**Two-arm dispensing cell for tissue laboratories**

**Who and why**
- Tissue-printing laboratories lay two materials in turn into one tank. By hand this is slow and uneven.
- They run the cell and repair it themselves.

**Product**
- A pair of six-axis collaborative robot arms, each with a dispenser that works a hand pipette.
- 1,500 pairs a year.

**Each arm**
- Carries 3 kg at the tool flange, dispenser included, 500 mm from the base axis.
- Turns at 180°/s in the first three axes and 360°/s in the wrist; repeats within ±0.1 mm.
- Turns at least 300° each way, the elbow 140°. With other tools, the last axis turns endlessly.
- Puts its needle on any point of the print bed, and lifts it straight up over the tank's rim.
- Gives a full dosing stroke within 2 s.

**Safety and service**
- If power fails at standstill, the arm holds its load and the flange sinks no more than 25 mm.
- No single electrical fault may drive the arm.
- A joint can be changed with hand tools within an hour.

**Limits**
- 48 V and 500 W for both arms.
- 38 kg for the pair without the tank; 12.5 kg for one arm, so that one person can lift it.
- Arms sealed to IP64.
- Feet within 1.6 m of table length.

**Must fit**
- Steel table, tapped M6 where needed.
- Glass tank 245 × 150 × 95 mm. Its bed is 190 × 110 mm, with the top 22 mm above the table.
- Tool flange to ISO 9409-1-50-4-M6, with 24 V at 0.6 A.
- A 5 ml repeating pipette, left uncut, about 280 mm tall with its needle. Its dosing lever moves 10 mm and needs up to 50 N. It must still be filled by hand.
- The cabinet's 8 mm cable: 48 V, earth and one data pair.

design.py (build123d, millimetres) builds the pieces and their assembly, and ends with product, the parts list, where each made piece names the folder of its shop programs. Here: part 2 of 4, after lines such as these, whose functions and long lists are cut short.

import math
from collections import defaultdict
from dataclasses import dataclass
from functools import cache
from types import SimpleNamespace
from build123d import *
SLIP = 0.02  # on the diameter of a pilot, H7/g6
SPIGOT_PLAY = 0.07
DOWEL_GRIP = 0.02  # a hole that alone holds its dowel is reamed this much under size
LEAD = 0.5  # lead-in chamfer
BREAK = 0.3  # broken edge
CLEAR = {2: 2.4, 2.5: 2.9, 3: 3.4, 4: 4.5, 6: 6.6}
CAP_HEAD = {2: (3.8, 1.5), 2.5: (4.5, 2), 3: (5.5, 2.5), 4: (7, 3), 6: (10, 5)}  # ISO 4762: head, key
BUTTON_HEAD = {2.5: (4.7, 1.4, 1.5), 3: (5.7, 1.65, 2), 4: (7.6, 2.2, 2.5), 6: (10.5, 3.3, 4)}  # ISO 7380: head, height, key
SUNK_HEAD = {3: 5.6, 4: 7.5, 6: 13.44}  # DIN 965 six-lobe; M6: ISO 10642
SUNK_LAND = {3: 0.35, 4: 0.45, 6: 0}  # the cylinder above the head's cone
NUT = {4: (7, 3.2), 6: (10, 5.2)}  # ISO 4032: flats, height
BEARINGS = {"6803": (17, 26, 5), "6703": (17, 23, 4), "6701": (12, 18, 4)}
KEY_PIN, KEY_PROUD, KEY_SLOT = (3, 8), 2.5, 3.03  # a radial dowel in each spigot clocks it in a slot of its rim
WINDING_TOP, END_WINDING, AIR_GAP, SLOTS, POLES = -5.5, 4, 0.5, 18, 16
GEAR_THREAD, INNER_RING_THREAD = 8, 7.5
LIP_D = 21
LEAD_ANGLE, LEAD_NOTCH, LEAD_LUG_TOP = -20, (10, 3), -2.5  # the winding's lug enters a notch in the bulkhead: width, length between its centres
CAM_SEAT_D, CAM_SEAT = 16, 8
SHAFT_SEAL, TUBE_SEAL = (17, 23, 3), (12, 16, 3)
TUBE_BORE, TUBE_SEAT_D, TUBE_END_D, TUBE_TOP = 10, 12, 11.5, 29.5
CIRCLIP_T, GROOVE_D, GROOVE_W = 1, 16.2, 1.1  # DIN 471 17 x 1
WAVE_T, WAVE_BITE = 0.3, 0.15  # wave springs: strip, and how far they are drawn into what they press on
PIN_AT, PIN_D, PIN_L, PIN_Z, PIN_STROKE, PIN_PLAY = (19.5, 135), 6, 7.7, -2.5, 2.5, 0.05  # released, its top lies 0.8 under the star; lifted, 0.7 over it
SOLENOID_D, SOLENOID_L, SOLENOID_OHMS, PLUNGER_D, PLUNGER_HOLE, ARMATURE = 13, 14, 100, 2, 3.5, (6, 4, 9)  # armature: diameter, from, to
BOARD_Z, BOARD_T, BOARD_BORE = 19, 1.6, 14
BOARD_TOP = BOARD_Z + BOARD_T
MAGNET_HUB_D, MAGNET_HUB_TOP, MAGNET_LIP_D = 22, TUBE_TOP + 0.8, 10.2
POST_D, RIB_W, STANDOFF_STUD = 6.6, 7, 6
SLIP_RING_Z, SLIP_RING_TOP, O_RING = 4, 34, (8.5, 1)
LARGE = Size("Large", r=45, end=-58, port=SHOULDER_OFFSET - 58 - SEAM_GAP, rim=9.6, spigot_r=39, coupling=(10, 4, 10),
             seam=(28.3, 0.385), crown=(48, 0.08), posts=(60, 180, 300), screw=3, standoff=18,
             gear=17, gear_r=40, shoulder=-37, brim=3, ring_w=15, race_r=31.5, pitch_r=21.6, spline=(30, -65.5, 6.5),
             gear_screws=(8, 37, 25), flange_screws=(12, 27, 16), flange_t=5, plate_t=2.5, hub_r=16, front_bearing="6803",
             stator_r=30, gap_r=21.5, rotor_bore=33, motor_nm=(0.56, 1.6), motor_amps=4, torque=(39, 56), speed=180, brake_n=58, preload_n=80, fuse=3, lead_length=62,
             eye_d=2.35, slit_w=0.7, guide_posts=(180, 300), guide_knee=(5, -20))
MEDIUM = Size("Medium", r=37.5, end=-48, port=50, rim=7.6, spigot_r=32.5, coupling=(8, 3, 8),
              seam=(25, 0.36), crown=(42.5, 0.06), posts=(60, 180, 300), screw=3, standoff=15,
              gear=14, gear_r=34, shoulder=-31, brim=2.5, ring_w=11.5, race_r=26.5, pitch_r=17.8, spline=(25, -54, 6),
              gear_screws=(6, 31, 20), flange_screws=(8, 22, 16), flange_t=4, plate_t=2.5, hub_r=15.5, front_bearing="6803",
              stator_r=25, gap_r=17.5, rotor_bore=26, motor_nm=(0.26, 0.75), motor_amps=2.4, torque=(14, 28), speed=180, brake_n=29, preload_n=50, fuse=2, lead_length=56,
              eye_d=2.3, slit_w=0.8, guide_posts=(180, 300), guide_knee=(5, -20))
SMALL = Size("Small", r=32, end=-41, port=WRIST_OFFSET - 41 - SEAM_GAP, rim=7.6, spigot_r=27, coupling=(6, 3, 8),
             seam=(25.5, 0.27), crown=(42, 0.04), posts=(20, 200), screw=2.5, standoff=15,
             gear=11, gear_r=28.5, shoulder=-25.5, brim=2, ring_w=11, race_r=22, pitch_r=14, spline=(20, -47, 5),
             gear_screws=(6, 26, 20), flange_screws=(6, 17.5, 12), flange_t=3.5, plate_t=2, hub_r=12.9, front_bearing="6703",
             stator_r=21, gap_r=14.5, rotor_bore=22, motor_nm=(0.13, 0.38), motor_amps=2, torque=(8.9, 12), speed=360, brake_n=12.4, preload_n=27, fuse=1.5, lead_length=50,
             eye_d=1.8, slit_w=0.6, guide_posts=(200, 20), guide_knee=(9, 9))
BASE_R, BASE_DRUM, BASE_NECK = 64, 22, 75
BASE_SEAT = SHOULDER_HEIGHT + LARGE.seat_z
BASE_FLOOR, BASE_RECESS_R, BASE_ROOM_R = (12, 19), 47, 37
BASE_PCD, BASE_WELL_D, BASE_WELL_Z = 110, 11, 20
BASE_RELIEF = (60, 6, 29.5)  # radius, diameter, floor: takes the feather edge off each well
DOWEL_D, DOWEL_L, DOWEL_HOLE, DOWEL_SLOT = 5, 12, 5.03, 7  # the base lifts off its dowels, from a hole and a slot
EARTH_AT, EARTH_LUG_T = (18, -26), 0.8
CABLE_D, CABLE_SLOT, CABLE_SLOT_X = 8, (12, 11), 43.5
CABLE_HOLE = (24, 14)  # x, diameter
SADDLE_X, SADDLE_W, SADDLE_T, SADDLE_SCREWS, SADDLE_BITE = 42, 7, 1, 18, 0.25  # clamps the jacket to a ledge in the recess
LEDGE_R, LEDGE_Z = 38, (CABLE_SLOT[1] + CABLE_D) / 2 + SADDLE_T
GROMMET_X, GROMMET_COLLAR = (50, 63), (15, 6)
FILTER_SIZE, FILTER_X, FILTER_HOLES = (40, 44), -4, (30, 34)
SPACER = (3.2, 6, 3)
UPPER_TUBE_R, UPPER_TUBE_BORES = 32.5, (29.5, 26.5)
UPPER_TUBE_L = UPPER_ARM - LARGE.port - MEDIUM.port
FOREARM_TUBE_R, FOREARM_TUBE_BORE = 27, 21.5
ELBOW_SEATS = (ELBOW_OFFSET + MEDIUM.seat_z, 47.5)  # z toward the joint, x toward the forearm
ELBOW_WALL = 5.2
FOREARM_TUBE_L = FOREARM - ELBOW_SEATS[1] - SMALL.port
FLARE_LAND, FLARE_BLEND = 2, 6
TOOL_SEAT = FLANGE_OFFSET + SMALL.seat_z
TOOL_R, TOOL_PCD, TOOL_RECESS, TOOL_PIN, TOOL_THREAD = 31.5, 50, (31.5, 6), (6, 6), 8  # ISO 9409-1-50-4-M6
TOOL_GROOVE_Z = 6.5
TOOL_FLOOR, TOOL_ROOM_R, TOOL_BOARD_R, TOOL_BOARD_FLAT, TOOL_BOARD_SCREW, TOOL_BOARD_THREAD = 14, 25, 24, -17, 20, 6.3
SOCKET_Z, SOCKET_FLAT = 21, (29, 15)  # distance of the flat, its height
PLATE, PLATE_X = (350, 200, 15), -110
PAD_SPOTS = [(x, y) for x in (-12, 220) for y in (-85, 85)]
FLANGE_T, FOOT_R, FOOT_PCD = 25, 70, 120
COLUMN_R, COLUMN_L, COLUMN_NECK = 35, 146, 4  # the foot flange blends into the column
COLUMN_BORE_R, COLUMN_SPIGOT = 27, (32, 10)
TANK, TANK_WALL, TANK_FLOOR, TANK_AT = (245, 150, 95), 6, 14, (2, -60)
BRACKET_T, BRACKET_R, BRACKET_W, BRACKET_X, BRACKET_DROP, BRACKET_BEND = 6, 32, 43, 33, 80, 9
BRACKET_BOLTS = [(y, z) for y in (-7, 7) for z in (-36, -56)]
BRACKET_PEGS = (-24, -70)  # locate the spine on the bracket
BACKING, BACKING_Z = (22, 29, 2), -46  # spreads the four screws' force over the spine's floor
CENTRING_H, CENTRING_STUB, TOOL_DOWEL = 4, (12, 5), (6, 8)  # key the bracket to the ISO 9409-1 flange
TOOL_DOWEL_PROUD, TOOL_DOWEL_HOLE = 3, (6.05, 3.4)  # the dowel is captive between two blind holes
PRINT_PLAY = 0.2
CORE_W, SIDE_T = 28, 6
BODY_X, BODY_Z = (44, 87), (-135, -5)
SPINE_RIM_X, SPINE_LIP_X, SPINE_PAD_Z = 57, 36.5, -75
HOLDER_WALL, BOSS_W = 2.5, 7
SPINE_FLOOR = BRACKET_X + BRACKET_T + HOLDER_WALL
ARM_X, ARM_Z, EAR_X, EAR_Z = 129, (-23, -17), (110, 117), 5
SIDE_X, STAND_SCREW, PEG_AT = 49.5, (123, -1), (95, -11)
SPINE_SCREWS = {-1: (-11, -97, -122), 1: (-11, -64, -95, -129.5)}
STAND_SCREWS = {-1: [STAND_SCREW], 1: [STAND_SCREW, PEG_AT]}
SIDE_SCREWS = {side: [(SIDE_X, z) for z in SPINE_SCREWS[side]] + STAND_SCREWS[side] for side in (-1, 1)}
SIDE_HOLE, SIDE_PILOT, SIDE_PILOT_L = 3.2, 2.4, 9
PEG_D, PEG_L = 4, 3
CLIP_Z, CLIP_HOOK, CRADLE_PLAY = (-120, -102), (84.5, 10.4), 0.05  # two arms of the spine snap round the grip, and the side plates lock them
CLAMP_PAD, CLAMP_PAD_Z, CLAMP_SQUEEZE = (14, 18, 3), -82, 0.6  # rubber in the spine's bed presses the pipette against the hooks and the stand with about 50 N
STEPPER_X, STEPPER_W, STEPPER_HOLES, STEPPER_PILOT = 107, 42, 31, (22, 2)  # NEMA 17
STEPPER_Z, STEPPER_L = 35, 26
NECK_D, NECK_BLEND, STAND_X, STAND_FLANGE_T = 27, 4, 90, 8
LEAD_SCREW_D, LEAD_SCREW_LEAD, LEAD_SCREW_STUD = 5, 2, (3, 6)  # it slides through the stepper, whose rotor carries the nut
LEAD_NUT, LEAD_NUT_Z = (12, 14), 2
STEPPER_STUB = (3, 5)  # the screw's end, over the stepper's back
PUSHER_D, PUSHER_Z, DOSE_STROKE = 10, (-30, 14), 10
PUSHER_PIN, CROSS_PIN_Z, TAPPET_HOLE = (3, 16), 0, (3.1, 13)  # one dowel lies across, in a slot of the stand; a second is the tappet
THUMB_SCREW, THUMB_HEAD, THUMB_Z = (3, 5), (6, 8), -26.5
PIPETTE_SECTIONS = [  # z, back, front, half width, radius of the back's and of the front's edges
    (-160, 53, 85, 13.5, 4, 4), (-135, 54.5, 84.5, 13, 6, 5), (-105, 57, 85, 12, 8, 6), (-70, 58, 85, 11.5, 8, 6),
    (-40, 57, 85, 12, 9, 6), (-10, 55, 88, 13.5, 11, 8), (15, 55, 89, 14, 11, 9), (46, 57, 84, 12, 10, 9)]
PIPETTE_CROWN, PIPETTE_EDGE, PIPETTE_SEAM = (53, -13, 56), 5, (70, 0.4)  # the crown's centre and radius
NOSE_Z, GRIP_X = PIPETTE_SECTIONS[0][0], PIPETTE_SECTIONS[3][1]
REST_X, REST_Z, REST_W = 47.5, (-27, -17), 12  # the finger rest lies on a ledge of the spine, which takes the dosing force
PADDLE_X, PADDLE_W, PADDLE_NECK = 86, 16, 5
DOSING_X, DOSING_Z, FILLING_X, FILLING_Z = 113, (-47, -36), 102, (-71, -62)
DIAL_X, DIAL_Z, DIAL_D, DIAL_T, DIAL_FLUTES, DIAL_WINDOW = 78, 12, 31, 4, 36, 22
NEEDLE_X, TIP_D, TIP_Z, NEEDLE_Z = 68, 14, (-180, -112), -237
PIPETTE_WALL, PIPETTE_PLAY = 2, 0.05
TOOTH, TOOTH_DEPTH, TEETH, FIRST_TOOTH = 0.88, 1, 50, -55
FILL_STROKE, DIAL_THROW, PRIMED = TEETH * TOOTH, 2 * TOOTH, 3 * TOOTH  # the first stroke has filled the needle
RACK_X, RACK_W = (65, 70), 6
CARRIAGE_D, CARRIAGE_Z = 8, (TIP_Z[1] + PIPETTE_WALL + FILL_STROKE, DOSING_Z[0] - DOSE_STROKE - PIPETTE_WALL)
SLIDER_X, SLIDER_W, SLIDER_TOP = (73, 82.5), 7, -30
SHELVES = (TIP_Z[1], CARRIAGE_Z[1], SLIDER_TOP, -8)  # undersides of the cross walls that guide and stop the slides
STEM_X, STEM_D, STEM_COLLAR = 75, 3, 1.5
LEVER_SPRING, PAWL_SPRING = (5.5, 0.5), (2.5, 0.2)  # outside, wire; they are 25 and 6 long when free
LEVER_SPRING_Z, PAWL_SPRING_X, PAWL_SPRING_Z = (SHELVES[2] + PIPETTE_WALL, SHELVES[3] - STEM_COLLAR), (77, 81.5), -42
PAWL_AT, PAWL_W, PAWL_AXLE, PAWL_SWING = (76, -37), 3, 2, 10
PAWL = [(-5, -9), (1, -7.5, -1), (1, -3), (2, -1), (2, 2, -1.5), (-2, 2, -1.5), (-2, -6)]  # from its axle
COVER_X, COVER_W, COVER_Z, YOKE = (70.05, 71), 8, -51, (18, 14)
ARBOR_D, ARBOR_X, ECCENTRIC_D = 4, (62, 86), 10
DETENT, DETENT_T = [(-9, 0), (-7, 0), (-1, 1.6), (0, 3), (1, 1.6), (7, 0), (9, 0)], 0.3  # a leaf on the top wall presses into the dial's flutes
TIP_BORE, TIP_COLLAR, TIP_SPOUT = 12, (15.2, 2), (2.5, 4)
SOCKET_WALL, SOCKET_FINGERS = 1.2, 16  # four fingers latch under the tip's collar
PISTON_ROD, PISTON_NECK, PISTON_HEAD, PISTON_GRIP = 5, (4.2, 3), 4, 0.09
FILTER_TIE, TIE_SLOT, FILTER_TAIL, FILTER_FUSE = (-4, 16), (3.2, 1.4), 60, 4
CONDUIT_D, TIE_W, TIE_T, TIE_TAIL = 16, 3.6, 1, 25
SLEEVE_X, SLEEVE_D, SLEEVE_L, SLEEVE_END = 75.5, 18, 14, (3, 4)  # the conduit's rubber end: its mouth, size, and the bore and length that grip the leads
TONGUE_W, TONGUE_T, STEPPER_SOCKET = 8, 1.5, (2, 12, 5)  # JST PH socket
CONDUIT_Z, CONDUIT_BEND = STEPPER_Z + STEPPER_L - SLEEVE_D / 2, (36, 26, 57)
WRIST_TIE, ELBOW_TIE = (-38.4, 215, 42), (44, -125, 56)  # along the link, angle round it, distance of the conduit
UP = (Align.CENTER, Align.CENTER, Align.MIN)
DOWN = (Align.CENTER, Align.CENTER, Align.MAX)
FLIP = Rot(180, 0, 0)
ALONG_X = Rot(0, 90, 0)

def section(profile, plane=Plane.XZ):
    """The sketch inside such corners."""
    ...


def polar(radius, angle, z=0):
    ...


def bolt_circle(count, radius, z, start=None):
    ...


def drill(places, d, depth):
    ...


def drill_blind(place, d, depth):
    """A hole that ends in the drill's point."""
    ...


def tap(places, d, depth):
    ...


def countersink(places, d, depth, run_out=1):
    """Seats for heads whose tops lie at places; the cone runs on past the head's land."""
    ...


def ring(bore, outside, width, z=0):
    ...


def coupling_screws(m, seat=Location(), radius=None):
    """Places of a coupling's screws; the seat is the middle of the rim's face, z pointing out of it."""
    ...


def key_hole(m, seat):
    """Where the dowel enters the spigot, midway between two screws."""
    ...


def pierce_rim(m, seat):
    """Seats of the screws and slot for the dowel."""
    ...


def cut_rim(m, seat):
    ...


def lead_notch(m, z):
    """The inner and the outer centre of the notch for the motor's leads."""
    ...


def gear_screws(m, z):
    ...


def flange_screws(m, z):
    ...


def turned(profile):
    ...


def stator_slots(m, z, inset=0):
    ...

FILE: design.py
def winding(m):
    """The leads leave along the axis from a potted lug, which clocks the stator in the bulkhead's notch."""
    low, high = m.stack
    with BuildPart() as part:
        with BuildSketch(Plane.XY.offset(WINDING_TOP)):
            with Locations(lead_notch(m, 0)[0]):
                Circle(LEAD_NOTCH[0] / 2 - 0.2)
            Circle(m.stator_r - 1.8, mode=Mode.INTERSECT)
        extrude(amount=LEAD_LUG_TOP - WINDING_TOP)
        extrude(stator_slots(m, low, 0.1), high - low)
        for z in (low - END_WINDING, high):
            add(ring(2 * m.gap_r + 1, 2 * m.stator_r - 3.6, END_WINDING, z))
    return part.part


def rotor(m):
    low, high = m.stack
    outside = m.gap_r - AIR_GAP
    with BuildPart() as part:
        with BuildSketch(Plane.XY.offset(low)):
            Circle(outside)
            Circle(m.rotor_bore / 2, mode=Mode.SUBTRACT)
            with PolarLocations(outside, POLES):  # gaps between the magnets
                Rectangle(3, 0.8, mode=Mode.SUBTRACT)
        extrude(amount=high - low)
    return part.part


def flexspline(m):
    """The hat; its fine teeth are drawn as a smooth band"""
    inside, teeth_top, under = m.pitch_r - 0.6, m.spline[1] + m.spline[2], m.shoulder - m.brim
    with BuildPart() as part:
        revolve(section([(inside, m.cam_z), (m.pitch_r - 0.05, m.cam_z), (m.pitch_r - 0.05, teeth_top), (inside + 0.4, teeth_top + 1), (inside + 0.4, under),
                         (m.gear_r - SLIP / 2, under), (m.gear_r - SLIP / 2, m.shoulder, LEAD), (m.stator_r, m.shoulder), (m.stator_r - 1, under + 0.4), (inside, under + 0.4)]), Axis.Z)
        drill(gear_screws(m, under), CLEAR[m.screw], m.brim)
    return part.part


def raceway(m, play=0):
    middle = m.ring_z + m.ring_w / 2
    return [(m.race_r + play, middle - 1.6), (m.race_r + play + 1.6, middle), (m.race_r + play, middle + 1.6)]


def gear_outer_ring(m):
    bore, outside, top = m.race_r + 0.05, m.gear_r - SLIP / 2, m.ring_z + m.ring_w
    with BuildPart() as part:
        revolve(section([(bore, m.ring_z), *raceway(m, 0.05), (bore, top), (outside, top), (outside, m.ring_z)]), Axis.Z)
        drill(gear_screws(m, m.ring_z), CLEAR[m.screw], m.ring_w)
    return part.part


def gear_inner_ring(m):
    """The crossed rollers are drawn as a ridge"""
    bore, low, top = m.pitch_r + 1, m.spline[1] + m.spline[2], m.ring_z + m.ring_w - 0.8
    with BuildPart() as part:
        revolve(section([(bore, low), (m.race_r, low), *raceway(m), (m.race_r, top), (bore, top)]), Axis.Z)
        drill(flange_screws(m, low), m.screw, INNER_RING_THREAD)
    return part.part


def rigid_spline(m):
    radius, z, width = m.spline
    with BuildPart() as part:
        revolve(section([(m.pitch_r, z), (radius - SLIP / 2, z, BREAK), (radius - SLIP / 2, z + width), (m.pitch_r, z + width)]), Axis.Z)
        drill(flange_screws(m, z), CLEAR[m.screw], width)
    return part.part


def wave_generator(m):
    """Cam and thin ball bearing, drawn round"""
    outside, top, hub_top, seal_top = m.pitch_r - 0.65, m.spline[1] + m.spline[2], m.shaft_z + CAM_SEAT, m.cam_z + TUBE_SEAL[2]
    return turned([(TUBE_SEAL[1] / 2, m.cam_z), (outside, m.cam_z, BREAK), (outside, top), (outside - 0.8, top), (outside - 0.8, top - 1), (outside - 2.4, top - 1), (outside - 2.4, top),
                   (LIP_D / 2, top), (LIP_D / 2, hub_top), (CAM_SEAT_D / 2, hub_top), (CAM_SEAT_D / 2, m.shaft_z - 0.1), (CAM_SEAT_D / 2 - 1, m.shaft_z - 0.1), (CAM_SEAT_D / 2 - 1, seal_top), (TUBE_SEAL[1] / 2, seal_top)])


def bearing_ring(name, outer):
    """The balls are drawn as a ridge on the inner ring"""
    bore, outside, width = BEARINGS[name]
    race, seat = (bore + 0.36 * (outside - bore)) / 2 + 0.03 * outer, (outside if outer else bore) / 2
    return turned([(seat, 0, 0.2), (race, 0), (race, width / 2 - 0.9), (race + 0.9, width / 2), (race, width / 2 + 0.9), (race, width), (seat, width, 0.2)])


def lip_seal(bore, outside, width):
    lip, case = bore / 2, outside / 2 + 0.1
    return turned([(lip + 0.4, width), (case, width), (case, 0), (case - 0.6, 0), (case - 0.6, width - 1), (lip + 0.9, width - 1), (lip + 0.6, 0.3), (lip - 0.32, 0.3), (lip - 0.32, 0.9)])


def wave_spring(bore, outside, height, turns=1, strip=WAVE_T):
    """Its turns lie crest to crest. Their waves are drawn parallel, not radial"""
    pitch = (height + WAVE_BITE - strip / 4) / turns
    with BuildPart() as part:
        with BuildSketch(Plane.XZ):
            for turn in range(turns):
                waves = [(k * outside / 4, turn * pitch - WAVE_BITE + (0 if (k + turn) % 2 else pitch - 0.75 * strip)) for k in range(-3, 4)]
                with BuildLine():
                    under = Spline(waves, tangents=[(1, 0), (1, 0)])
                    over = Spline([(x, z + strip) for x, z in waves], tangents=[(1, 0), (1, 0)])
                    Line(under @ 0, over @ 0)
                    Line(under @ 1, over @ 1)
                make_face()
        extrude(amount=outside, both=True)
        add(ring(bore, outside, 3 * height, -height), mode=Mode.INTERSECT)
    return part.part


def make_circlip():
    inner = GROOVE_D / 2
    with BuildPart() as part:
        with BuildSketch():
            with Locations((0, 0.45)):
                Circle(inner + 1.85)
            with Locations((0, -inner - 1)):
                Rectangle(10, 5)
            Circle(inner + 3.8, mode=Mode.INTERSECT)
            Circle(inner, mode=Mode.SUBTRACT)
            Rectangle(3.3, 2 * inner, align=(Align.CENTER, Align.MAX), mode=Mode.SUBTRACT)
            with Locations((-3.3, -9.6), (3.3, -9.6)):
                Circle(0.85, mode=Mode.SUBTRACT)
        extrude(amount=CIRCLIP_T)
    return part.part


def make_solenoid():
    guide, chamber, floor, roof = PLUNGER_D / 2 + 0.05, ARMATURE[0] / 2 + 0.05, ARMATURE[1], ARMATURE[2] + PIN_STROKE
    return turned([(guide, 0), (SOLENOID_D / 2, 0), (SOLENOID_D / 2, SOLENOID_L, LEAD), (guide, SOLENOID_L), (guide, roof), (chamber, roof), (chamber, floor), (guide, floor)])


def make_plunger():
    """It only bears on the pin's flat top, so the two guides need not line up."""
    rod, tip, (d, low, high) = PLUNGER_D / 2, PIN_Z + PIN_L - BOARD_TOP, ARMATURE
    return turned([(0, tip), (rod, tip, 0.2), (rod, low), (d / 2, low), (d / 2, high), (rod, high), (rod, SOLENOID_L), (0, SOLENOID_L)])


def make_slip_ring_stator():
    """A capsule that hangs in the cable tube; its forked tab straddles a standoff, and clears its corners at any angle."""
    head_z, fork = MAGNET_HUB_TOP + 0.5, SMALL.standoff_corners + 0.05
    with BuildPart() as part:
        revolve(section([(2.05, SLIP_RING_Z + 6.1), (4.25, SLIP_RING_Z + 6.1), (4.25, head_z), (6, head_z), (6, SLIP_RING_TOP, LEAD), (0, SLIP_RING_TOP), (0, TUBE_TOP), (3.05, TUBE_TOP), (3.05, SLIP_RING_Z + 8), (2.05, SLIP_RING_Z + 8)]), Axis.Z)
        with BuildSketch(Plane.XY.offset(head_z)):
            Rectangle(SMALL.post_r + 2, 9, align=(Align.MIN, Align.CENTER))
            with Locations((SMALL.post_r, 0)):
                Rectangle(7, fork, mode=Mode.SUBTRACT)
        extrude(amount=0.8)
    return part.part


def make_slip_ring_rotor():
    hub, root, z = TUBE_BORE / 2 - 0.05, O_RING[0] / 2, SLIP_RING_Z + 3
    return turned([(0, SLIP_RING_Z), (hub, SLIP_RING_Z, LEAD), (hub, z - 0.7), (root, z - 0.7), (root, z + 0.7), (hub, z + 0.7),
                   (hub, SLIP_RING_Z + 6), (2, SLIP_RING_Z + 6), (2, SLIP_RING_Z + 8.05), (3, SLIP_RING_Z + 8.05), (3, TUBE_TOP - 0.1), (0, TUBE_TOP - 0.1)])


def make_slip_ring_grip():
    """The O-ring by which the cable tube turns the rotor."""
    with BuildPart() as part:
        with Locations((0, 0, SLIP_RING_Z + 3)):
            Torus(sum(O_RING) / 2, O_RING[1] / 2)
    return part.part


# ---------------------------------------------------------------- fasteners
def socket_screw(d, length, head, top, key):
    with BuildPart() as part:
        revolve(section([(0, -length), (d / 2, -length), *head, (0, top)]), Axis.Z)
        with BuildSketch(Plane.XY.offset(top)):
            RegularPolygon(key / 2, 6, major_radius=False)
        extrude(amount=-0.4 * d, mode=Mode.SUBTRACT)
    return part.part


def cap_screw(d, length):
    head, key = CAP_HEAD[d]
    return socket_screw(d, length, [(d / 2, 0), (head / 2, 0), (head / 2, d)], d, key)


def button_screw(d, length):
    head, height, key = BUTTON_HEAD[d]
    return socket_screw(d, length, [(d / 2, 0), (head / 2, 0), (head / 2, 0.3 * height), (0.3 * head, height)], height, key)


def sunk_screw(d, length):
    """The six-lobe recess is drawn as a hexagon"""
    radius, land = SUNK_HEAD[d] / 2, SUNK_LAND[d]
    return socket_screw(d, length, [(d / 2, d / 2 - radius - land), *[(radius, -land)] * (land > 0), (radius, 0)], 0, 2 * d / 3)


def dowel(d, length):
    """ISO 2338, m6."""
    return turned([(0, 0), (d / 2 + 0.005, 0, BREAK), (d / 2 + 0.005, length, BREAK), (0, length)])


def set_screw(d, length):
    return socket_screw(d, length, [(d / 2, 0)], 0, 0.45 * d)


def make_side_screw():
    return socket_screw(2.9, 13, [(1.45, 0), (2.75, 0), (2.75, 1.4), (1.8, 2.4)], 2.4, 2)


def nut(d):
    flats, height = NUT[d]
    with BuildPart() as part:
        with BuildSketch():
            RegularPolygon(flats / 2, 6, major_radius=False)
            Circle(d / 2, mode=Mode.SUBTRACT)
        extrude(amount=height)
    return part.part


def standoff(m):
    with BuildPart() as part:
        with BuildSketch():
            RegularPolygon(m.standoff_flats / 2, 6, major_radius=False)
        extrude(amount=m.standoff)
        Cylinder(m.screw / 2, STANDOFF_STUD, align=DOWN)
        drill([Pos(0, 0, m.standoff)], m.screw, STANDOFF_STUD)
    return part.part


# ================================================================ links
def rim_profile(m, z):
    """Corners of a turned rim whose face is at z, from its root over the face to the floor of its bore."""
    return [(m.rim_r, z - m.rim), (m.rim_r, z), (m.spigot_r, z, LEAD), (m.spigot_r, z - m.depth)]


def base_profile():
    return [(0, BASE_FLOOR[0]), (LEDGE_R, BASE_FLOOR[0]), (LEDGE_R, LEDGE_Z, LEAD), (BASE_RECESS_R, LEDGE_Z), (BASE_RECESS_R, 0, LEAD), (BASE_R, 0, LEAD), (BASE_R, BASE_DRUM, -8), (LARGE.r, BASE_NECK, -40),
            (LARGE.r, BASE_SEAT - LARGE.rim, BREAK), *rim_profile(LARGE, BASE_SEAT), (BASE_ROOM_R, BASE_SEAT - LARGE.depth), (BASE_ROOM_R, BASE_FLOOR[1]), (0, BASE_FLOOR[1])]


def base_bolts(z):
    return bolt_circle(4, BASE_PCD / 2, z)


def base_reliefs():
    return bolt_circle(4, BASE_RELIEF[0], BASE_NECK)


def base_dowels(z):
    return bolt_circle(2, BASE_PCD / 2, z)


def filter_screws(z):
    return [Pos(FILTER_X + i * FILTER_HOLES[0] / 2, k * FILTER_HOLES[1] / 2, z) for i in (-1, 1) for k in (-1, 1)]


def saddle_screws(z):
    return [Pos(SADDLE_X, side * SADDLE_SCREWS / 2, z) * FLIP for side in (-1, 1)]


def make_base_bracket():
    hole, slot = base_dowels(0)
    with BuildPart() as part:
        revolve(section(base_profile()), Axis.Z)
        pierce_rim(LARGE, Pos(0, 0, BASE_SEAT))
        drill(base_bolts(BASE_NECK), BASE_WELL_D, BASE_NECK - BASE_WELL_Z)
        drill(base_reliefs(), BASE_RELIEF[1], BASE_NECK - BASE_RELIEF[2])
        drill(base_bolts(BASE_WELL_Z), CLEAR[6], BASE_WELL_Z)
        drill([hole * FLIP], DOWEL_HOLE, DOWEL_L / 2 + 1)
        with BuildSketch(Plane(slot)):
            RectangleRounded(DOWEL_HOLE, DOWEL_SLOT, 2)
        extrude(amount=DOWEL_L / 2 + 1, mode=Mode.SUBTRACT)
        tap(saddle_screws(LEDGE_Z), 3, STANDOFF_STUD)
        drill([Pos(*EARTH_AT, BASE_FLOOR[1])], 4, BASE_FLOOR[1])
        drill([Pos(CABLE_HOLE[0], 0, BASE_FLOOR[1])], CABLE_HOLE[1], BASE_FLOOR[1])
        drill(filter_screws(BASE_FLOOR[1]), 3, BASE_FLOOR[1])
        with BuildSketch():  # the cable's slot
            with Locations((BASE_R, 0)):
                RectangleRounded(2 * (BASE_R - CABLE_SLOT_X), CABLE_SLOT[0], GROMMET_COLLAR[1] / 2)
            with Locations((GROMMET_X[0] + GROMMET_COLLAR[1] / 2, 0)):
                SlotCenterToCenter(*GROMMET_COLLAR, rotation=90)
        extrude(amount=CABLE_SLOT[1], mode=Mode.SUBTRACT)
    return part.part


def make_cable_grommet():
    with BuildPart() as part:
        for width, length in ((CABLE_SLOT[0] + 0.4, GROMMET_X[1] - GROMMET_X[0]), GROMMET_COLLAR):
            with BuildSketch():
                RectangleRounded(CABLE_SLOT[1] + 0.4, width, 0.8)
                Circle(CABLE_D / 2 - 0.2, mode=Mode.SUBTRACT)
            extrude(amount=length)
    return part.part


def make_cable_saddle():
    """Saddle and counter plate as one; simplified. Their eye is smaller than the cable, so the screws squeeze the jacket."""
    radius = CABLE_D / 2 - SADDLE_BITE
    with BuildPart() as part:
        with Locations((SADDLE_X, 0, LEDGE_Z)):
            Box(SADDLE_W, SADDLE_SCREWS + SADDLE_W, SADDLE_T, align=DOWN)
        fillet(part.edges().filter_by(Axis.Z), 3)
        with BuildSketch(Plane.YZ.offset(SADDLE_X)):
            with Locations((0, CABLE_SLOT[1] / 2)):
                Circle(radius + SADDLE_T)
                Rectangle(2 * (radius + SADDLE_T), CABLE_D / 2, align=(Align.CENTER, Align.MIN))
                Circle(radius, mode=Mode.SUBTRACT)
        extrude(amount=SADDLE_W / 2, both=True)
        drill(saddle_screws(LEDGE_Z - SADDLE_T), CLEAR[3], SADDLE_T)
    return part.part


def make_filter_board():
    with BuildPart() as part:
        with BuildSketch():
            with Locations((FILTER_X, 0)):
                RectangleRounded(*FILTER_SIZE, 4)
            with Locations(FILTER_TIE), GridLocations(0, 4.5, 1, 2):
                SlotOverall(*TIE_SLOT, mode=Mode.SUBTRACT)
        extrude(amount=BOARD_T)
        drill(filter_screws(BOARD_T), SPACER[0], BOARD_T)
    return part.part


def flared_end(m, radius):
    """Corners of a tube's end, from the spigot's tip to the plain tube; the shoulder is at z = 0."""
    spigot = m.spigot_r - SPIGOT_PLAY / 2
    return [(spigot, BREAK - m.depth, LEAD), (spigot, 0), (m.ring_r, 0, BREAK), (m.ring_r, FLARE_LAND), (radius, FLARE_LAND + m.ring_r - radius, -FLARE_BLEND)]


def arm_tube_profile(first, second, radius, length, bores):
    far = [(r, length - z, *more) for r, z, *more in reversed(flared_end(second, radius))]
    step = [(bores[1], length - 4), (bores[0], length - 4 - 2 * (bores[0] - bores[1]))] if bores[0] != bores[1] else []
    return [(bores[0], BREAK - first.depth, LEAD), *flared_end(first, radius), *far, (bores[1], far[-1][1], LEAD), *step]


UPPER_TUBE = (LARGE, MEDIUM, UPPER_TUBE_R, UPPER_TUBE_L, UPPER_TUBE_BORES, 0)  # last: the angle between its two dowels
FOREARM_TUBE = (SMALL, SMALL, FOREARM_TUBE_R, FOREARM_TUBE_L, (FOREARM_TUBE_BORE, FOREARM_TUBE_BORE), 180)


def tube_ends(first, second, _, length, bores, twist):
    """Size, seat and wall of each spigot."""
    return (first, Location(), first.spigot_r - bores[0]), (second, Pos(0, 0, length) * Rot(0, 0, twist) * FLIP, second.spigot_r - bores[1])


def arm_tube(*sizes):
    with BuildPart() as part:
        revolve(section(arm_tube_profile(*sizes[:-1])), Axis.Z)
        for m, seat, wall in tube_ends(*sizes):
            drill(coupling_screws(m, seat, m.spigot_r), m.coupling[1], wall + 1)
            drill([key_hole(m, seat)], KEY_PIN[0] - DOWEL_GRIP, wall + 1)
    return part.part


def make_upper_tube(): return arm_tube(*UPPER_TUBE)
def make_forearm_tube(): return arm_tube(*FOREARM_TUBE)


ELBOW_RIMS = ((MEDIUM, Pos(0, 0, ELBOW_SEATS[0])), (SMALL, Pos(ELBOW_SEATS[1], 0, 0) * ALONG_X))


@cache
def elbow_bend(wall=0):
    """The quarter bend between the two rims, or with a wall the room inside it."""
    x, z, rounds = ELBOW_SEATS[1] - SMALL.rim, ELBOW_SEATS[0] - MEDIUM.rim, []
    for angle in range(0, 91, 10):
        c, s, _ = polar(1, angle)
        inner, outer = (Vector(x - (x - side * MEDIUM.port_r) * c, 0, z - (z - side * SMALL.port_r) * s) for side in (1, -1))
        with BuildSketch(Plane((inner + outer) / 2, x_dir=inner - outer, z_dir=(inner - outer).cross(Vector(0, 1, 0)))) as sketch:
            Circle((inner - outer).length / 2 - wall)
        rounds.append(sketch.sketch)
    with BuildPart() as bend:
        loft(rounds)
    return bend.part


def make_elbow_piece():
    with BuildPart() as part:
        add(elbow_bend())
        for m, seat in ELBOW_RIMS:
            with Locations(seat):
                Cylinder(m.rim_r, m.rim, align=DOWN)
        add(elbow_bend(ELBOW_WALL), mode=Mode.SUBTRACT)
        for m, seat in ELBOW_RIMS:
            cut_rim(m, seat)
    return part.part


def tool_bracket_profile():
    recess, deep = TOOL_RECESS[0] / 2, TOOL_RECESS[1]
    return [(0, deep), (recess, deep), (recess, 0, LEAD), (TOOL_R, 0, LEAD), (TOOL_R, TOOL_SEAT - SMALL.rim, BREAK), *rim_profile(SMALL, TOOL_SEAT),
            (TOOL_ROOM_R, TOOL_SEAT - SMALL.depth), (TOOL_ROOM_R, TOOL_FLOOR), (0, TOOL_FLOOR)]


def tool_bolts(z):
    return [place * FLIP for place in bolt_circle(4, TOOL_PCD / 2, z)]


def tool_board_screws(z):
    return bolt_circle(2, TOOL_BOARD_SCREW, z, 0)


TOOL_PIN_AT = Pos(0, -TOOL_PCD / 2, 0)
SOCKET_SEAT = Pos(0, -SOCKET_FLAT[0], SOCKET_Z) * Rot(90, 0, 0)


def make_tool_bracket():
    with BuildPart() as part:
        revolve(section(tool_bracket_profile()), Axis.Z)
        add(ring(2 * TOOL_R - 1, 3 * TOOL_R, 1, TOOL_GROOVE_Z), mode=Mode.SUBTRACT)
        pierce_rim(SMALL, Pos(0, 0, TOOL_SEAT))
        tap(tool_bolts(0), 6, TOOL_THREAD)
        drill([TOOL_PIN_AT * FLIP], *TOOL_PIN)
        with Locations(SOCKET_SEAT):
            Box(2 * TOOL_R, SOCKET_FLAT[1], 5, align=UP, mode=Mode.SUBTRACT)
        drill([SOCKET_SEAT], 8, 6)
        tap(tool_board_screws(TOOL_FLOOR), 3, TOOL_BOARD_THREAD)
    return part.part


def make_tool_board():
    with BuildPart() as part:
        with BuildSketch():
            Circle(TOOL_BOARD_R)
            with Locations((0, TOOL_BOARD_FLAT)):
                Rectangle(2 * TOOL_BOARD_R, 10, align=(Align.CENTER, Align.MAX), mode=Mode.SUBTRACT)
        extrude(amount=BOARD_T)
        drill(tool_board_screws(BOARD_T), SPACER[0], BOARD_T)
    return part.part

def make_tool_socket():
    """M8 socket with its screwed-on dust cap."""
    return turned([(0, -6), (4, -6), (4, 0), (5.5, 0), (5.5, 2), (4.8, 2), (4.8, 8, 1), (0, 8)])


# ================================================================ pedestal and tank
def foot_bolts(z):
    return bolt_circle(4, FOOT_PCD / 2, z, 0)


def make_foot_plate():
    with BuildPart() as part:
        with Locations((PLATE_X, 0, 0)):
            Box(*PLATE, align=(Align.MIN, Align.CENTER, Align.MIN))
        chamfer(part.edges().filter_by(Plane.XY), LEAD)
        drill(foot_bolts(PLATE[2]), 6, PLATE[2])
        drill([Pos(x, y, PLATE[2]) for x, y in PAD_SPOTS], CLEAR[6], PLATE[2])
    return part.part


def pedestal_flange_profile(radius, neck=0, stock=0):
    """With stock on the seating face, to be milled off after welding."""
    (spigot, deep), top = COLUMN_SPIGOT, FLANGE_T + neck
    blend = [(COLUMN_R, FLANGE_T, 0.5 - neck), (COLUMN_R, top)] if neck else []
    return [(COLUMN_BORE_R, -stock, LEAD + stock), (radius, -stock, LEAD + stock), (radius, FLANGE_T, LEAD), *blend, (spigot, top, LEAD), (spigot, top - deep - 0.5), (COLUMN_BORE_R, top - deep - 0.5)]


def make_foot_flange():
    with BuildPart() as part:
        revolve(section(pedestal_flange_profile(FOOT_R, COLUMN_NECK)), Axis.Z)
        drill(foot_bolts(FLANGE_T), CLEAR[6], FLANGE_T)
    return part.part


def make_head_flange():
    """Built upside down: the arm stands on z = 0."""
    with BuildPart() as part:
        revolve(section(pedestal_flange_profile(BASE_R)), Axis.Z)
        drill(base_bolts(FLANGE_T), 6, FLANGE_T)
        drill([place * FLIP for place in base_dowels(0)], DOWEL_D, DOWEL_L / 2 + 1)
    return part.part


def column_profile():
    spigot, deep = COLUMN_SPIGOT[0] - 0.05, COLUMN_SPIGOT[1]
    return [(COLUMN_BORE_R, -deep), (spigot, -deep, LEAD), (spigot, 0), (COLUMN_R, 0), (COLUMN_R, COLUMN_L), (spigot, COLUMN_L), (spigot, COLUMN_L + deep, LEAD), (COLUMN_BORE_R, COLUMN_L + deep)]


def make_column(): return turned(column_profile())


def make_tank():
    with BuildPart() as part:
        with BuildSketch():
            RectangleRounded(*TANK[:2], 12)
        extrude(amount=TANK[2])
        with BuildSketch(Plane.XY.offset(TANK_FLOOR)):
            RectangleRounded(TANK[0] - 2 * TANK_WALL, TANK[1] - 2 * TANK_WALL, 8)
        extrude(amount=TANK[2], mode=Mode.SUBTRACT)
        fillet(part.edges().group_by(Axis.Z)[-1], 2)
    return part.part


def make_print_bed():
    with BuildPart() as part:
        Box(190, 110, 8, align=UP)
    return part.part


# ================================================================ dispenser
def across(profile, width, mode=Mode.ADD):
    """Extrudes an outline in x and z evenly to both sides."""
    extrude(section(profile), width / 2, both=True, mode=mode)


def slab(xs, zs, width, mode=Mode.ADD, play=0):
    """A block between two x and two z, evenly to both sides."""
    with Locations((sum(xs) / 2, 0, sum(zs) / 2)):
        Box(xs[1] - xs[0] + 2 * play, width + 2 * play, zs[1] - zs[0], mode=mode)


def rod(d, xs, z, y=0, mode=Mode.ADD):
    with Locations(Pos(xs[0], y, z) * ALONG_X):
        Cylinder(d / 2, xs[1] - xs[0], align=UP, mode=mode)


def bracket_bolts(x):
    return [Pos(x, y, z) * ALONG_X for y, z in BRACKET_BOLTS]


def bracket_pegs():
    return [Pos(BRACKET_X + BRACKET_T, 0, z) * ALONG_X for z in BRACKET_PEGS]


def on_side(side, spots, y=CORE_W / 2):
    """Places that look out of the holder's front (-1) or rear (1)."""
    return [Pos(x, side * y, z) * Rot(-90 * side, 0, 0) for x, z in spots]


def spine_screws(side):
    return on_side(side, [(SIDE_X, z) for z in SPINE_SCREWS[side]])


def rounded(width, height, radius):
    return [(i * width / 2, k * height / 2, -radius) for i, k in ((-1, -1), (1, -1), (1, 1), (-1, 1))]


def flat_piece(profile, thickness, holes=()):
    with BuildPart() as part:
        extrude(section(profile, Plane.XY), thickness, dir=(0, 0, 1))
        for x, y, d in holes:
            drill([Pos(x, y, thickness)], d, thickness)
    return part.part


def make_dispenser_bracket():
    t, x = BRACKET_T, BRACKET_X
    with BuildPart() as part:
        Cylinder(BRACKET_R, t, align=DOWN)
        split(bisect_by=Plane.YZ.offset(x - BRACKET_BEND), keep=Keep.BOTTOM)
        across([(0, 0), (x + t, 0, -BRACKET_BEND - t), (x + t, -BRACKET_DROP), (x, -BRACKET_DROP), (x, -t, -BRACKET_BEND), (0, -t)], BRACKET_W)
        countersink(tool_bolts(-t), 6, t)
        drill(bracket_bolts(x + t), CLEAR[4], t)
        drill(bracket_pegs(), PEG_D, t)
        drill([Pos()], CENTRING_STUB[0], t)
        drill_blind(TOOL_PIN_AT, *TOOL_DOWEL_HOLE)
    return part.part


def centring_disc_profile():
    stub, pilot = (CENTRING_STUB[0] + 0.04) / 2, (TOOL_RECESS[0] - SLIP) / 2
    return [(0, -CENTRING_STUB[1]), (stub, -CENTRING_STUB[1], LEAD), (stub, 0), (pilot, 0), (pilot, CENTRING_H, LEAD), (0, CENTRING_H)]


def conduit_bracket_profile():
    """A T: its head lies under two screws on the stepper's back, its tongue over the conduit's sleeve."""
    x, ear, half = STEPPER_X - STEPPER_HOLES / 2, STEPPER_HOLES / 2 + 4, TONGUE_W / 2
    corners = [(SLEEVE_X - SLEEVE_L, -half, -1), (x - 4, -half, -3), (x - 4, -ear, -3), (x + 4, -ear, -3)]
    return corners + [(x, -y, radius) for x, y, radius in reversed(corners)]


BACKING_PLATE = (rounded(*BACKING[:2], 1), BACKING[2], [(y, z - BACKING_Z, CLEAR[4]) for y, z in BRACKET_BOLTS])
CLAMP_PAD_OUTLINE = rounded(*CLAMP_PAD[:2], 2)
CONDUIT_BRACKET = (conduit_bracket_profile(), TONGUE_T, [(STEPPER_X - STEPPER_HOLES / 2, side * STEPPER_HOLES / 2, CLEAR[3]) for side in (-1, 1)])


def make_centring_disc(): return turned(centring_disc_profile())
def make_backing_plate(): return flat_piece(*BACKING_PLATE)
def make_clamp_pad(): return flat_piece(CLAMP_PAD_OUTLINE, CLAMP_PAD[2])
def make_conduit_bracket(): return flat_piece(*CONDUIT_BRACKET)


def pegs(places):
    with Locations(*places):
        Cone((PEG_D - PRINT_PLAY) / 2, PEG_D / 2 - PRINT_PLAY, PEG_L, align=UP)


def pipette_body(grown, crown, ruled=False):
    """Flared nose, slim grip and swelling head, under a crown that falls to the front."""
    x, z, radius = PIPETTE_CROWN
    with BuildPart() as body:
        for level, back, front, half, heel, toe in PIPETTE_SECTIONS:
            with BuildSketch(Plane.XY.offset(level)) as outline:
                with Locations(((back + front) / 2, 0)):
                    Rectangle(front - back + 2 * grown, 2 * (half + grown))
                for end, corner in ((0, heel), (-1, toe)):
                    fillet(outline.vertices().group_by(Axis.X)[end], corner + grown)
        loft(ruled=ruled)
        with BuildSketch(Plane.XZ):
            with Locations((x, z)):
                Circle(radius + crown)
                Rectangle(2 * radius, 2 * (z - NOSE_Z), align=(Align.CENTER, Align.MAX))
        extrude(amount=CORE_W, both=True, mode=Mode.INTERSECT)
    return body.part


@cache
def pipette_skin(grown=0):
    with BuildPart() as skin:
        add(pipette_body(grown, grown))
        fillet(skin.faces().filter_by(GeomType.CYLINDER).edges(), PIPETTE_EDGE + grown)
    return skin.part


@cache
def pipette_cradle():
    return pipette_body(CRADLE_PLAY, LEAD)


BACKING_SEAT = Plane.YZ.offset(SPINE_FLOOR).location * Pos(0, BACKING_Z)
CLAMP_PAD_SEAT = Pos(GRIP_X + CLAMP_SQUEEZE - CLAMP_PAD[2], 0, CLAMP_PAD_Z) * ALONG_X


def screw_bosses(places, mode=Mode.ADD):
    with Locations(*places):
        Box(BOSS_W, BOSS_W, SIDE_PILOT_L + 1, align=DOWN, mode=mode)


def make_spine():
    """A channel, open toward the pipette, with a ledge for the finger rest and a seat for the pad."""
    (back, _), (bottom, top), pad, w, rim = BODY_X, BODY_Z, BRACKET_X + BRACKET_T, HOLDER_WALL, SPINE_RIM_X
    screws, (hook_x, hook_y), half = spine_screws(-1) + spine_screws(1), CLIP_HOOK, CLAMP_PAD[0] / 2 + 1.5
    with BuildPart() as part:
        slab((SPINE_LIP_X, back), (top - 2 * w, top), CORE_W)  # the lip over the bracket's bend
        with Locations(Pos(BRACKET_X - BRACKET_BEND, 0, -BRACKET_BEND - BRACKET_T) * Rot(90, 0, 0)):
            Cylinder(BRACKET_BEND + BRACKET_T + PRINT_PLAY, BRACKET_W, mode=Mode.SUBTRACT)
        across([(pad, top), (pad, SPINE_PAD_Z), (back, SPINE_PAD_Z, -1), (back, bottom, -1), (rim, bottom), (rim, top)], CORE_W)
        for low, floor in ((SPINE_PAD_Z, SPINE_FLOOR), (bottom, back + w)):
            with BuildSketch(Plane.YZ.offset(floor)):
                with Locations((0, (low + top) / 2)):
                    RectangleRounded(CORE_W - 2 * w, top - low - 2 * w, 1)
            extrude(amount=rim - floor, mode=Mode.SUBTRACT)
        screw_bosses(screws)
        slab((SPINE_FLOOR, rim), (REST_Z[0] - 3, REST_Z[0]), CORE_W)
        slab((back, rim), (CLAMP_PAD_Z - half, CLAMP_PAD_Z + half), CORE_W)
        with BuildSketch(Plane(CLAMP_PAD_SEAT)):
            RectangleRounded(CLAMP_PAD[0] + PRINT_PLAY, CLAMP_PAD[1] + PRINT_PLAY, 2)
        extrude(amount=CLAMP_PAD[2], mode=Mode.SUBTRACT)
        with Locations(*((rim - w, side * (CORE_W / 2 + hook_y) / 2, CLIP_Z[0]) for side in (-1, 1))):
            Box(hook_x - rim + w, CORE_W / 2 - hook_y, CLIP_Z[1] - CLIP_Z[0], align=(Align.MIN, Align.CENTER, Align.MIN))
        pegs([place * FLIP for place in bracket_pegs()])
        drill(bracket_bolts(SPINE_FLOOR), CLEAR[4], w)
        drill(screws, SIDE_PILOT, SIDE_PILOT_L + 1)
        add(pipette_cradle(), mode=Mode.SUBTRACT)
    return part.part


def side_plate_profile():
    (back, front), (bottom, top) = BODY_X, BODY_Z
    return [(back, bottom, -1), (front, bottom, -1), (front, ARM_Z[0], -1), (ARM_X, ARM_Z[1], -1), (ARM_X, EAR_Z, -1), (EAR_X[1], EAR_Z, -3), (EAR_X[0], top, -3), (back, top, -1)]


PEG_HOLE = Pos(*PEG_AT, 0) * FLIP  # blind, in the front plate, for the motor stand's peg


def side_plate(side):
    with BuildPart() as part:
        add(flat_piece(side_plate_profile(), SIDE_T, [(x, y, SIDE_HOLE) for x, y in SIDE_SCREWS[side]]))
        if side < 0:
            drill_blind(PEG_HOLE, PEG_D, PEG_L + 0.3)
    return part.part


def make_front_plate(): return side_plate(-1)
def make_rear_plate(): return side_plate(1)


def stepper_screws(z):
    return [Pos(STEPPER_X, 0, 0) * place * FLIP for place in bolt_circle(4, STEPPER_HOLES / math.sqrt(2), z)]


def stand_screws():
    return [place for side, spots in STAND_SCREWS.items() for place in on_side(side, spots)]


def stand_room():
    """The hollow that opens downward, round the pusher's guide and the bosses"""
    w, low, roof = HOLDER_WALL, ARM_Z[0], EAR_Z - HOLDER_WALL
    with BuildPart() as room:
        with BuildSketch(Plane.XY.offset(low)):
            with Locations(((STAND_X + ARM_X) / 2, 0)):
                RectangleRounded(ARM_X - STAND_X - 2 * w, CORE_W - 2 * w, 1)
            with Locations((STEPPER_X, 0)):
                Circle(PUSHER_D / 2 + w, mode=Mode.SUBTRACT)
                Rectangle(STEPPER_W, PUSHER_PIN[0] + 1.5 * w, mode=Mode.SUBTRACT)
        extrude(amount=roof - low)
        screw_bosses(stand_screws(), Mode.SUBTRACT)
    return room.part


def make_motor_stand():
    """Its end cradles the pipette's head and its bore guides the pusher; the slot takes the screw's torque and ends the stroke."""
    neck, foot, under, low = NECK_D / 2, NECK_D / 2 + NECK_BLEND + 1, STEPPER_Z - STAND_FLANGE_T, ARM_Z[0]
    with BuildPart() as part:
        add(Pos(STEPPER_X, 0, 0) * turned([(0, EAR_Z - 1), (foot, EAR_Z - 1), (foot, EAR_Z), (neck, EAR_Z, -NECK_BLEND), (neck, under), (0, under)]))
        slab((STAND_X, ARM_X), (low, under), CORE_W, Mode.INTERSECT)
        across([(BODY_X[1], low), (ARM_X, ARM_Z[1], -1), (ARM_X, EAR_Z, -1), (BODY_X[1], EAR_Z)], CORE_W)
        with BuildSketch(Plane.XY.offset(under)):
            with Locations((STEPPER_X, 0)):
                RectangleRounded(STEPPER_W, STEPPER_W, 3)
        extrude(amount=STAND_FLANGE_T)
        add(stand_room(), mode=Mode.SUBTRACT)
        drill(stepper_screws(under), CLEAR[3], STAND_FLANGE_T)
        drill([Pos(STEPPER_X, 0, STEPPER_Z)], STEPPER_PILOT[0] + PRINT_PLAY, STEPPER_Z - EAR_Z)
        drill([Pos(STEPPER_X, 0, EAR_Z)], PUSHER_D + 1.5 * PRINT_PLAY, EAR_Z - low)
        slab((BODY_X[1], STEPPER_X + PUSHER_PIN[1] / 2 + 1), (CROSS_PIN_Z - DOSE_STROKE - PUSHER_PIN[0] / 2, CROSS_PIN_Z + PUSHER_PIN[0] / 2), PUSHER_PIN[0], Mode.SUBTRACT, 0.75 * PRINT_PLAY)
        pegs(on_side(-1, [PEG_AT]))
        drill(stand_screws(), SIDE_PILOT, SIDE_PILOT_L)
        add(pipette_cradle(), mode=Mode.SUBTRACT)
    return part.part


def pusher_profile():
    return [(0, PUSHER_Z[0]), (PUSHER_D / 2, PUSHER_Z[0], LEAD), (PUSHER_D / 2, PUSHER_Z[1], LEAD), (0, PUSHER_Z[1])]


def on_pusher(z):
    return Pos(PUSHER_D / 2, 0, z) * ALONG_X


def make_pusher():
    with BuildPart() as part:
        revolve(section(pusher_profile()), Axis.Z)
        tap([Pos(0, 0, PUSHER_Z[1])], LEAD_SCREW_STUD[0], LEAD_SCREW_STUD[1] + 1)
        drill([Pos(0, 0, PUSHER_Z[0]) * FLIP], *TAPPET_HOLE)
        drill([on_pusher(CROSS_PIN_Z)], PUSHER_PIN[0], PUSHER_D)
        drill([on_pusher(THUMB_Z)], THUMB_SCREW[0], PUSHER_D)
    return part.part


def make_thumb_screw():
    (d, length), (head, height) = THUMB_SCREW, THUMB_HEAD
    with BuildPart() as part:
        revolve(section([(0, -length), (d / 2, -length), (d / 2, 0), (head / 2, 0, LEAD), (head / 2, height, LEAD), (0, height)]), Axis.Z)
        with PolarLocations(head / 2, 16):  # knurl
            Box(0.4, 0.4, height, rotation=(0, 0, 45), align=UP, mode=Mode.SUBTRACT)
    return part.part


def tip_socket():
    collar, thickness = TIP_COLLAR
    bore, barb, top = collar / 2 + PIPETTE_PLAY, TIP_D / 2 + PIPETTE_PLAY, TIP_Z[1] - thickness
    with BuildPart() as socket:
        revolve(section([(bore, NOSE_Z, LEAD), (bore + SOCKET_WALL, NOSE_Z), (bore + SOCKET_WALL, top), (barb, top), (barb, top - 1), (bore, top - 3)]), Axis.Z)
        with Locations((0, 0, top)), PolarLocations(bore, 4, 45):
            Box(bore, 4, SOCKET_FINGERS, align=DOWN, mode=Mode.SUBTRACT)
    return socket.part


def pipette_room():
    """The hollow between the cross walls and the dial's bearings."""
    with BuildPart() as walls:
        for z in (NOSE_Z, *SHELVES):
            slab((REST_X, STAND_X), (z, z + PIPETTE_WALL), CORE_W)
        for boss in ((REST_X, ARBOR_X[0] + ARBOR_D), (DIAL_X + DIAL_T + PIPETTE_PLAY, STAND_X)):
            rod(ARBOR_D + 2 * PIPETTE_WALL, boss, DIAL_Z)
    return pipette_body(-PIPETTE_WALL, -2 * PIPETTE_WALL, ruled=True) - walls.part


def pipette_openings():
    """Tracks of the two levers, guides of rack, cover and stem, the dial's windows and bearings, and the way for the tip."""
    wall, play, front = PIPETTE_WALL, PIPETTE_PLAY, (SLIDER_X[0], STAND_X)
    with BuildPart() as openings:
        slab(front, (DOSING_Z[0] - DOSE_STROKE, DOSING_Z[1]), PADDLE_NECK, play=play)
        slab(front, (CARRIAGE_Z[0] - FILL_STROKE, FILLING_Z[1]), PADDLE_NECK, play=play)
        slab(RACK_X, (SHELVES[1], SHELVES[2] + wall), RACK_W, play=play)
        slab(COVER_X, (SHELVES[2], SHELVES[3] + wall), COVER_W, play=play)
        with Locations(*((STEM_X, 0, z) for z in SHELVES[2:])):
            Cylinder(STEM_D / 2 + play, wall, align=UP)
        slab((DIAL_X, DIAL_X + DIAL_T), (DIAL_Z - DIAL_WINDOW / 2, DIAL_Z + DIAL_WINDOW / 2), 2 * CORE_W, play=play)
        rod(DIAL_D + 1, (DIAL_X - play, DIAL_X + DIAL_T + play), DIAL_Z)
        rod(ARBOR_D + 2 * play, (ARBOR_X[0] - play, ARBOR_X[1] + play), DIAL_Z)
        for z, d in ((SHELVES[0], PISTON_ROD + 0.4), (NOSE_Z, TIP_COLLAR[0] + 2 * SOCKET_WALL)):
            with Locations((NEEDLE_X, 0, z)):
                Cylinder(d / 2, wall, align=UP)
    return openings.part


def make_pipette():
    """Its two shells are drawn as one, and without the tip ejector"""
    seam_x, seam = PIPETTE_SEAM
    with BuildPart() as groove:
        slab((seam_x - seam / 2, seam_x + seam / 2), (NOSE_Z, PIPETTE_SECTIONS[-1][0]), 2 * CORE_W)
        add(pipette_skin(-seam), mode=Mode.SUBTRACT)
    with BuildPart() as part:
        across([(REST_X, REST_Z[0], -1.5), (GRIP_X + PIPETTE_WALL, REST_Z[0]), (GRIP_X + PIPETTE_WALL, REST_Z[1]), (REST_X, REST_Z[1], -6)], REST_W)
        add(pipette_skin())
        add([pipette_room(), groove.part], mode=Mode.SUBTRACT)
        add(pipette_openings(), mode=Mode.SUBTRACT)
        add(Pos(NEEDLE_X, 0, 0) * tip_socket())
    return part.part


def paddle(outline):
    with BuildPart() as part:
        across(outline, PADDLE_W)
        fillet([edge for face in part.faces().filter_by(Axis.Y) for edge in face.edges()], 1.5)
    return part.part


def make_dosing_lever():
    (low, top), (x, z) = DOSING_Z, PAWL_AT
    with BuildPart() as part:
        add(paddle([(PADDLE_X, low, -2), (DOSING_X, low + 2, -5), (DOSING_X, top, -3), (PADDLE_X, top, -2)]))
        slab((SLIDER_X[1], PADDLE_X + 2), (low + 2, top - 2), PADDLE_NECK)
        slab(SLIDER_X, (low, SLIDER_TOP), SLIDER_W)
        slab((SLIDER_X[0], PAWL_SPRING_X[1]), (low, z + 3), PAWL_W + 2 * PIPETTE_PLAY, Mode.SUBTRACT)
        with Locations(Pos(x, 0, z) * Rot(90, 0, 0)):
            Cylinder(PAWL_AXLE / 2, SLIDER_W)
        with Locations((STEM_X, 0, SLIDER_TOP)):
            Cylinder(STEM_D / 2, SHELVES[3] + PIPETTE_WALL + DOSE_STROKE - SLIDER_TOP, align=UP)
        with Locations((STEM_X, 0, SHELVES[3])):
            Cylinder(LEVER_SPRING[0] / 2, STEM_COLLAR, align=DOWN)
    return part.part


def make_pawl():
    with BuildPart() as part:
        across(PAWL, PAWL_W)
        Cylinder(PAWL_AXLE / 2 + PIPETTE_PLAY / 2, PAWL_W, rotation=(90, 0, 0), mode=Mode.SUBTRACT)
    return part.part


def coil(outside, wire, ends):
    return ring(outside - 2 * wire, outside, ends[1] - ends[0])


def piston_button(play=0):
    """The end of the piston's rod, as it lies in the filling lever's jaws."""
    (neck, length), z = PISTON_NECK, CARRIAGE_Z[0]
    return [(PISTON_ROD / 2 + play, z), (neck / 2 + play, z + 1), (neck / 2 + play, z + length), (PISTON_ROD / 2 + play, z + length), (PISTON_ROD / 2 + play, z + length + 2, LEAD), (0, z + length + 2)]


def make_filling_lever():
    (low, top), (back, crest), (foot, shoulder) = FILLING_Z, RACK_X, CARRIAGE_Z
    teeth = [(x, FIRST_TOOTH + k * TOOTH) for k in range(TEETH + 1) for x in (crest, crest - TOOTH_DEPTH)]
    with BuildPart() as part:
        add(paddle([(PADDLE_X, low, -2), (FILLING_X, low + 3, -2), (FILLING_X, top, -2), (PADDLE_X, top, -2)]))
        slab((NEEDLE_X, PADDLE_X + 2), (foot, top - 0.5), PADDLE_NECK)
        with Locations((NEEDLE_X, 0, foot)):
            Cylinder(CARRIAGE_D / 2, shoulder - foot, align=UP)
            Box(1, CARRIAGE_D, shoulder - foot - 1, align=UP, mode=Mode.SUBTRACT)
        add(Pos(NEEDLE_X, 0, 0) * turned([(0, foot), *piston_button(PIPETTE_PLAY)]), mode=Mode.SUBTRACT)
        across([(back, shoulder), (crest, shoulder), *teeth[:-1], (back, teeth[-1][1])], RACK_W)
    return part.part


def make_rack_cover():
    with BuildPart() as part:
        with BuildSketch(Plane.YZ.offset(COVER_X[0])):
            with Locations((0, DIAL_Z)):
                Rectangle(COVER_W, DIAL_Z - COVER_Z, align=(Align.CENTER, Align.MAX))
                RectangleRounded(*YOKE, 2)
                Rectangle(ECCENTRIC_D + 2 * DIAL_THROW + 1, ECCENTRIC_D + PIPETTE_PLAY, mode=Mode.SUBTRACT)
        extrude(amount=COVER_X[1] - COVER_X[0])
    return part.part


def make_volume_dial():
    with BuildPart() as part:
        with BuildSketch(Plane.YZ.offset(DIAL_X)):
            with Locations((0, DIAL_Z)):
                Circle(DIAL_D / 2)
                with PolarLocations(DIAL_D / 2 + 0.4, DIAL_FLUTES):
                    Circle(1, mode=Mode.SUBTRACT)
        extrude(amount=DIAL_T)
        rod(ARBOR_D, ARBOR_X, DIAL_Z)
        rod(ECCENTRIC_D, (COVER_X[0] - 1, COVER_X[1] + 1), DIAL_Z, DIAL_THROW)
    return part.part


def make_dial_detent():
    with BuildPart() as part:
        extrude(section(DETENT + [(y, z + DETENT_T) for y, z in reversed(DETENT)], Plane.YZ), DIAL_T, dir=(1, 0, 0))
    return part.part


def make_pipette_tip():
    (low, top), (collar, thickness), (spout, length), barrel = TIP_Z, TIP_COLLAR, TIP_SPOUT, TIP_D / 2
    guide = [(barrel, NOSE_Z + 2), (collar / 2, NOSE_Z + 3), (collar / 2, NOSE_Z + 5), (barrel, NOSE_Z + 6)]
    return turned([(spout / 2, low), (2, low), (barrel, NOSE_Z - 2), *guide, (barrel, top - thickness), (collar / 2, top - thickness), (collar / 2, top, LEAD),
                   (TIP_BORE / 2, top), (TIP_BORE / 2, NOSE_Z - 1), (spout / 2, low + length)])


def make_tip_piston():
    """Its lip is tight in the barrel, and its cone empties the barrel's."""
    lip, nose, edge = (TIP_BORE + PISTON_GRIP) / 2, TIP_Z[0] + TIP_SPOUT[1] + FILL_STROKE + LEAD, NOSE_Z - 1 + FILL_STROKE + LEAD
    return turned([(0, nose), (TIP_SPOUT[0] / 2, nose), (lip, edge), (lip, edge + 1), (PISTON_ROD / 2, edge + PISTON_HEAD), *piston_button()])


def make_needle():
    return ring(1.6, 2.58, TIP_Z[0] - NEEDLE_Z + 3)


def stepper_threads():
    """In its face, and in its back."""
    return [place * turn for z, turn in ((0, FLIP), (STEPPER_L, Rot())) for place in bolt_circle(4, STEPPER_HOLES / math.sqrt(2), z)]


def make_stepper():
    with BuildPart() as part:
        for z, height, corner in ((0, 7, 3), (7, STEPPER_L - 16, 5), (STEPPER_L - 9, 9, 3)):
            with BuildSketch(Plane.XY.offset(z)) as sketch:
                Rectangle(STEPPER_W, STEPPER_W)
                chamfer(sketch.vertices(), corner)
            extrude(amount=height)
        Cylinder(STEPPER_PILOT[0] / 2, STEPPER_PILOT[1], align=DOWN)
        with Locations((-STEPPER_W / 2, 0, CONDUIT_Z - STEPPER_Z)):
            Box(*STEPPER_SOCKET, align=(Align.MAX, Align.CENTER, Align.CENTER))
        Hole(LEAD_SCREW_D / 2 + 0.25)
        drill([Pos(0, 0, LEAD_NUT_Z + LEAD_NUT[1] + 0.03)], LEAD_NUT[0] + 0.06, LEAD_NUT[1] + 0.06)
        drill(stepper_threads(), 3, 5)
    return part.part


def make_lead_screw():
    radius, back, (stub, proud), (stud, length), end = LEAD_SCREW_D / 2, STEPPER_Z + STEPPER_L, STEPPER_STUB, LEAD_SCREW_STUD, PUSHER_Z[1]
    return turned([(0, end - length), (stud / 2, end - length), (stud / 2, end), (radius, end), (radius, back), (stub / 2, back), (stub / 2, back + proud, BREAK), (0, back + proud)])


def make_lead_nut():
    return ring(LEAD_SCREW_D + 0.06, *LEAD_NUT, LEAD_NUT_Z)


def make_conduit_sleeve():
    eye, end = SLEEVE_END
    return turned([(eye / 2, 0), (SLEEVE_D / 2, 0, -1), (SLEEVE_D / 2, SLEEVE_L), (CONDUIT_D / 2, SLEEVE_L), (CONDUIT_D / 2, end), (eye / 2, end)])


def make_sleeve_tie():
    """Round the sleeve and the tongue that lies on it."""
    radius = SLEEVE_D / 2
    corner = Vector(radius + TONGUE_T, TONGUE_W / 2)
    touch = polar(radius, math.degrees(math.atan2(corner.Y, corner.X) + math.acos(radius / corner.length)))
    with BuildPart() as part:
        with BuildSketch() as band:
            with BuildLine():
                ThreePointArc(touch, (-radius, 0), (touch[0], -touch[1]))
                Polyline((touch[0], -touch[1]), (corner.X, -corner.Y), corner, touch)
            inside = make_face()
            offset(amount=TIE_T)
            add(inside, mode=Mode.SUBTRACT)
            with Locations((0, radius + 2.5)):
                Rectangle(5, 4)
        extrude(band.sketch, TIE_W / 2, both=True)
    return part.part


def make_wrist_tie():
    """One tie round the housing holds a second one, crosswise, round the conduit."""
    with BuildPart() as part:
        add(ring(2 * SMALL.r, 2 * (SMALL.r + TIE_T), TIE_W, -TIE_W / 2))
        add(Pos(WRIST_TIE[2], 0, 0) * Rot(90, 0, 0) * ring(CONDUIT_D + 1, CONDUIT_D + 1 + 2 * TIE_T, TIE_W, -TIE_W / 2))
        with Locations(Rot(0, 0, 40) * Pos(SMALL.r + 2.5, 0, 0)):
            Box(4, 5, TIE_W)
            Box(TIE_TAIL, TIE_T, TIE_W, align=(Align.MIN, Align.CENTER, Align.CENTER))
    return part.part
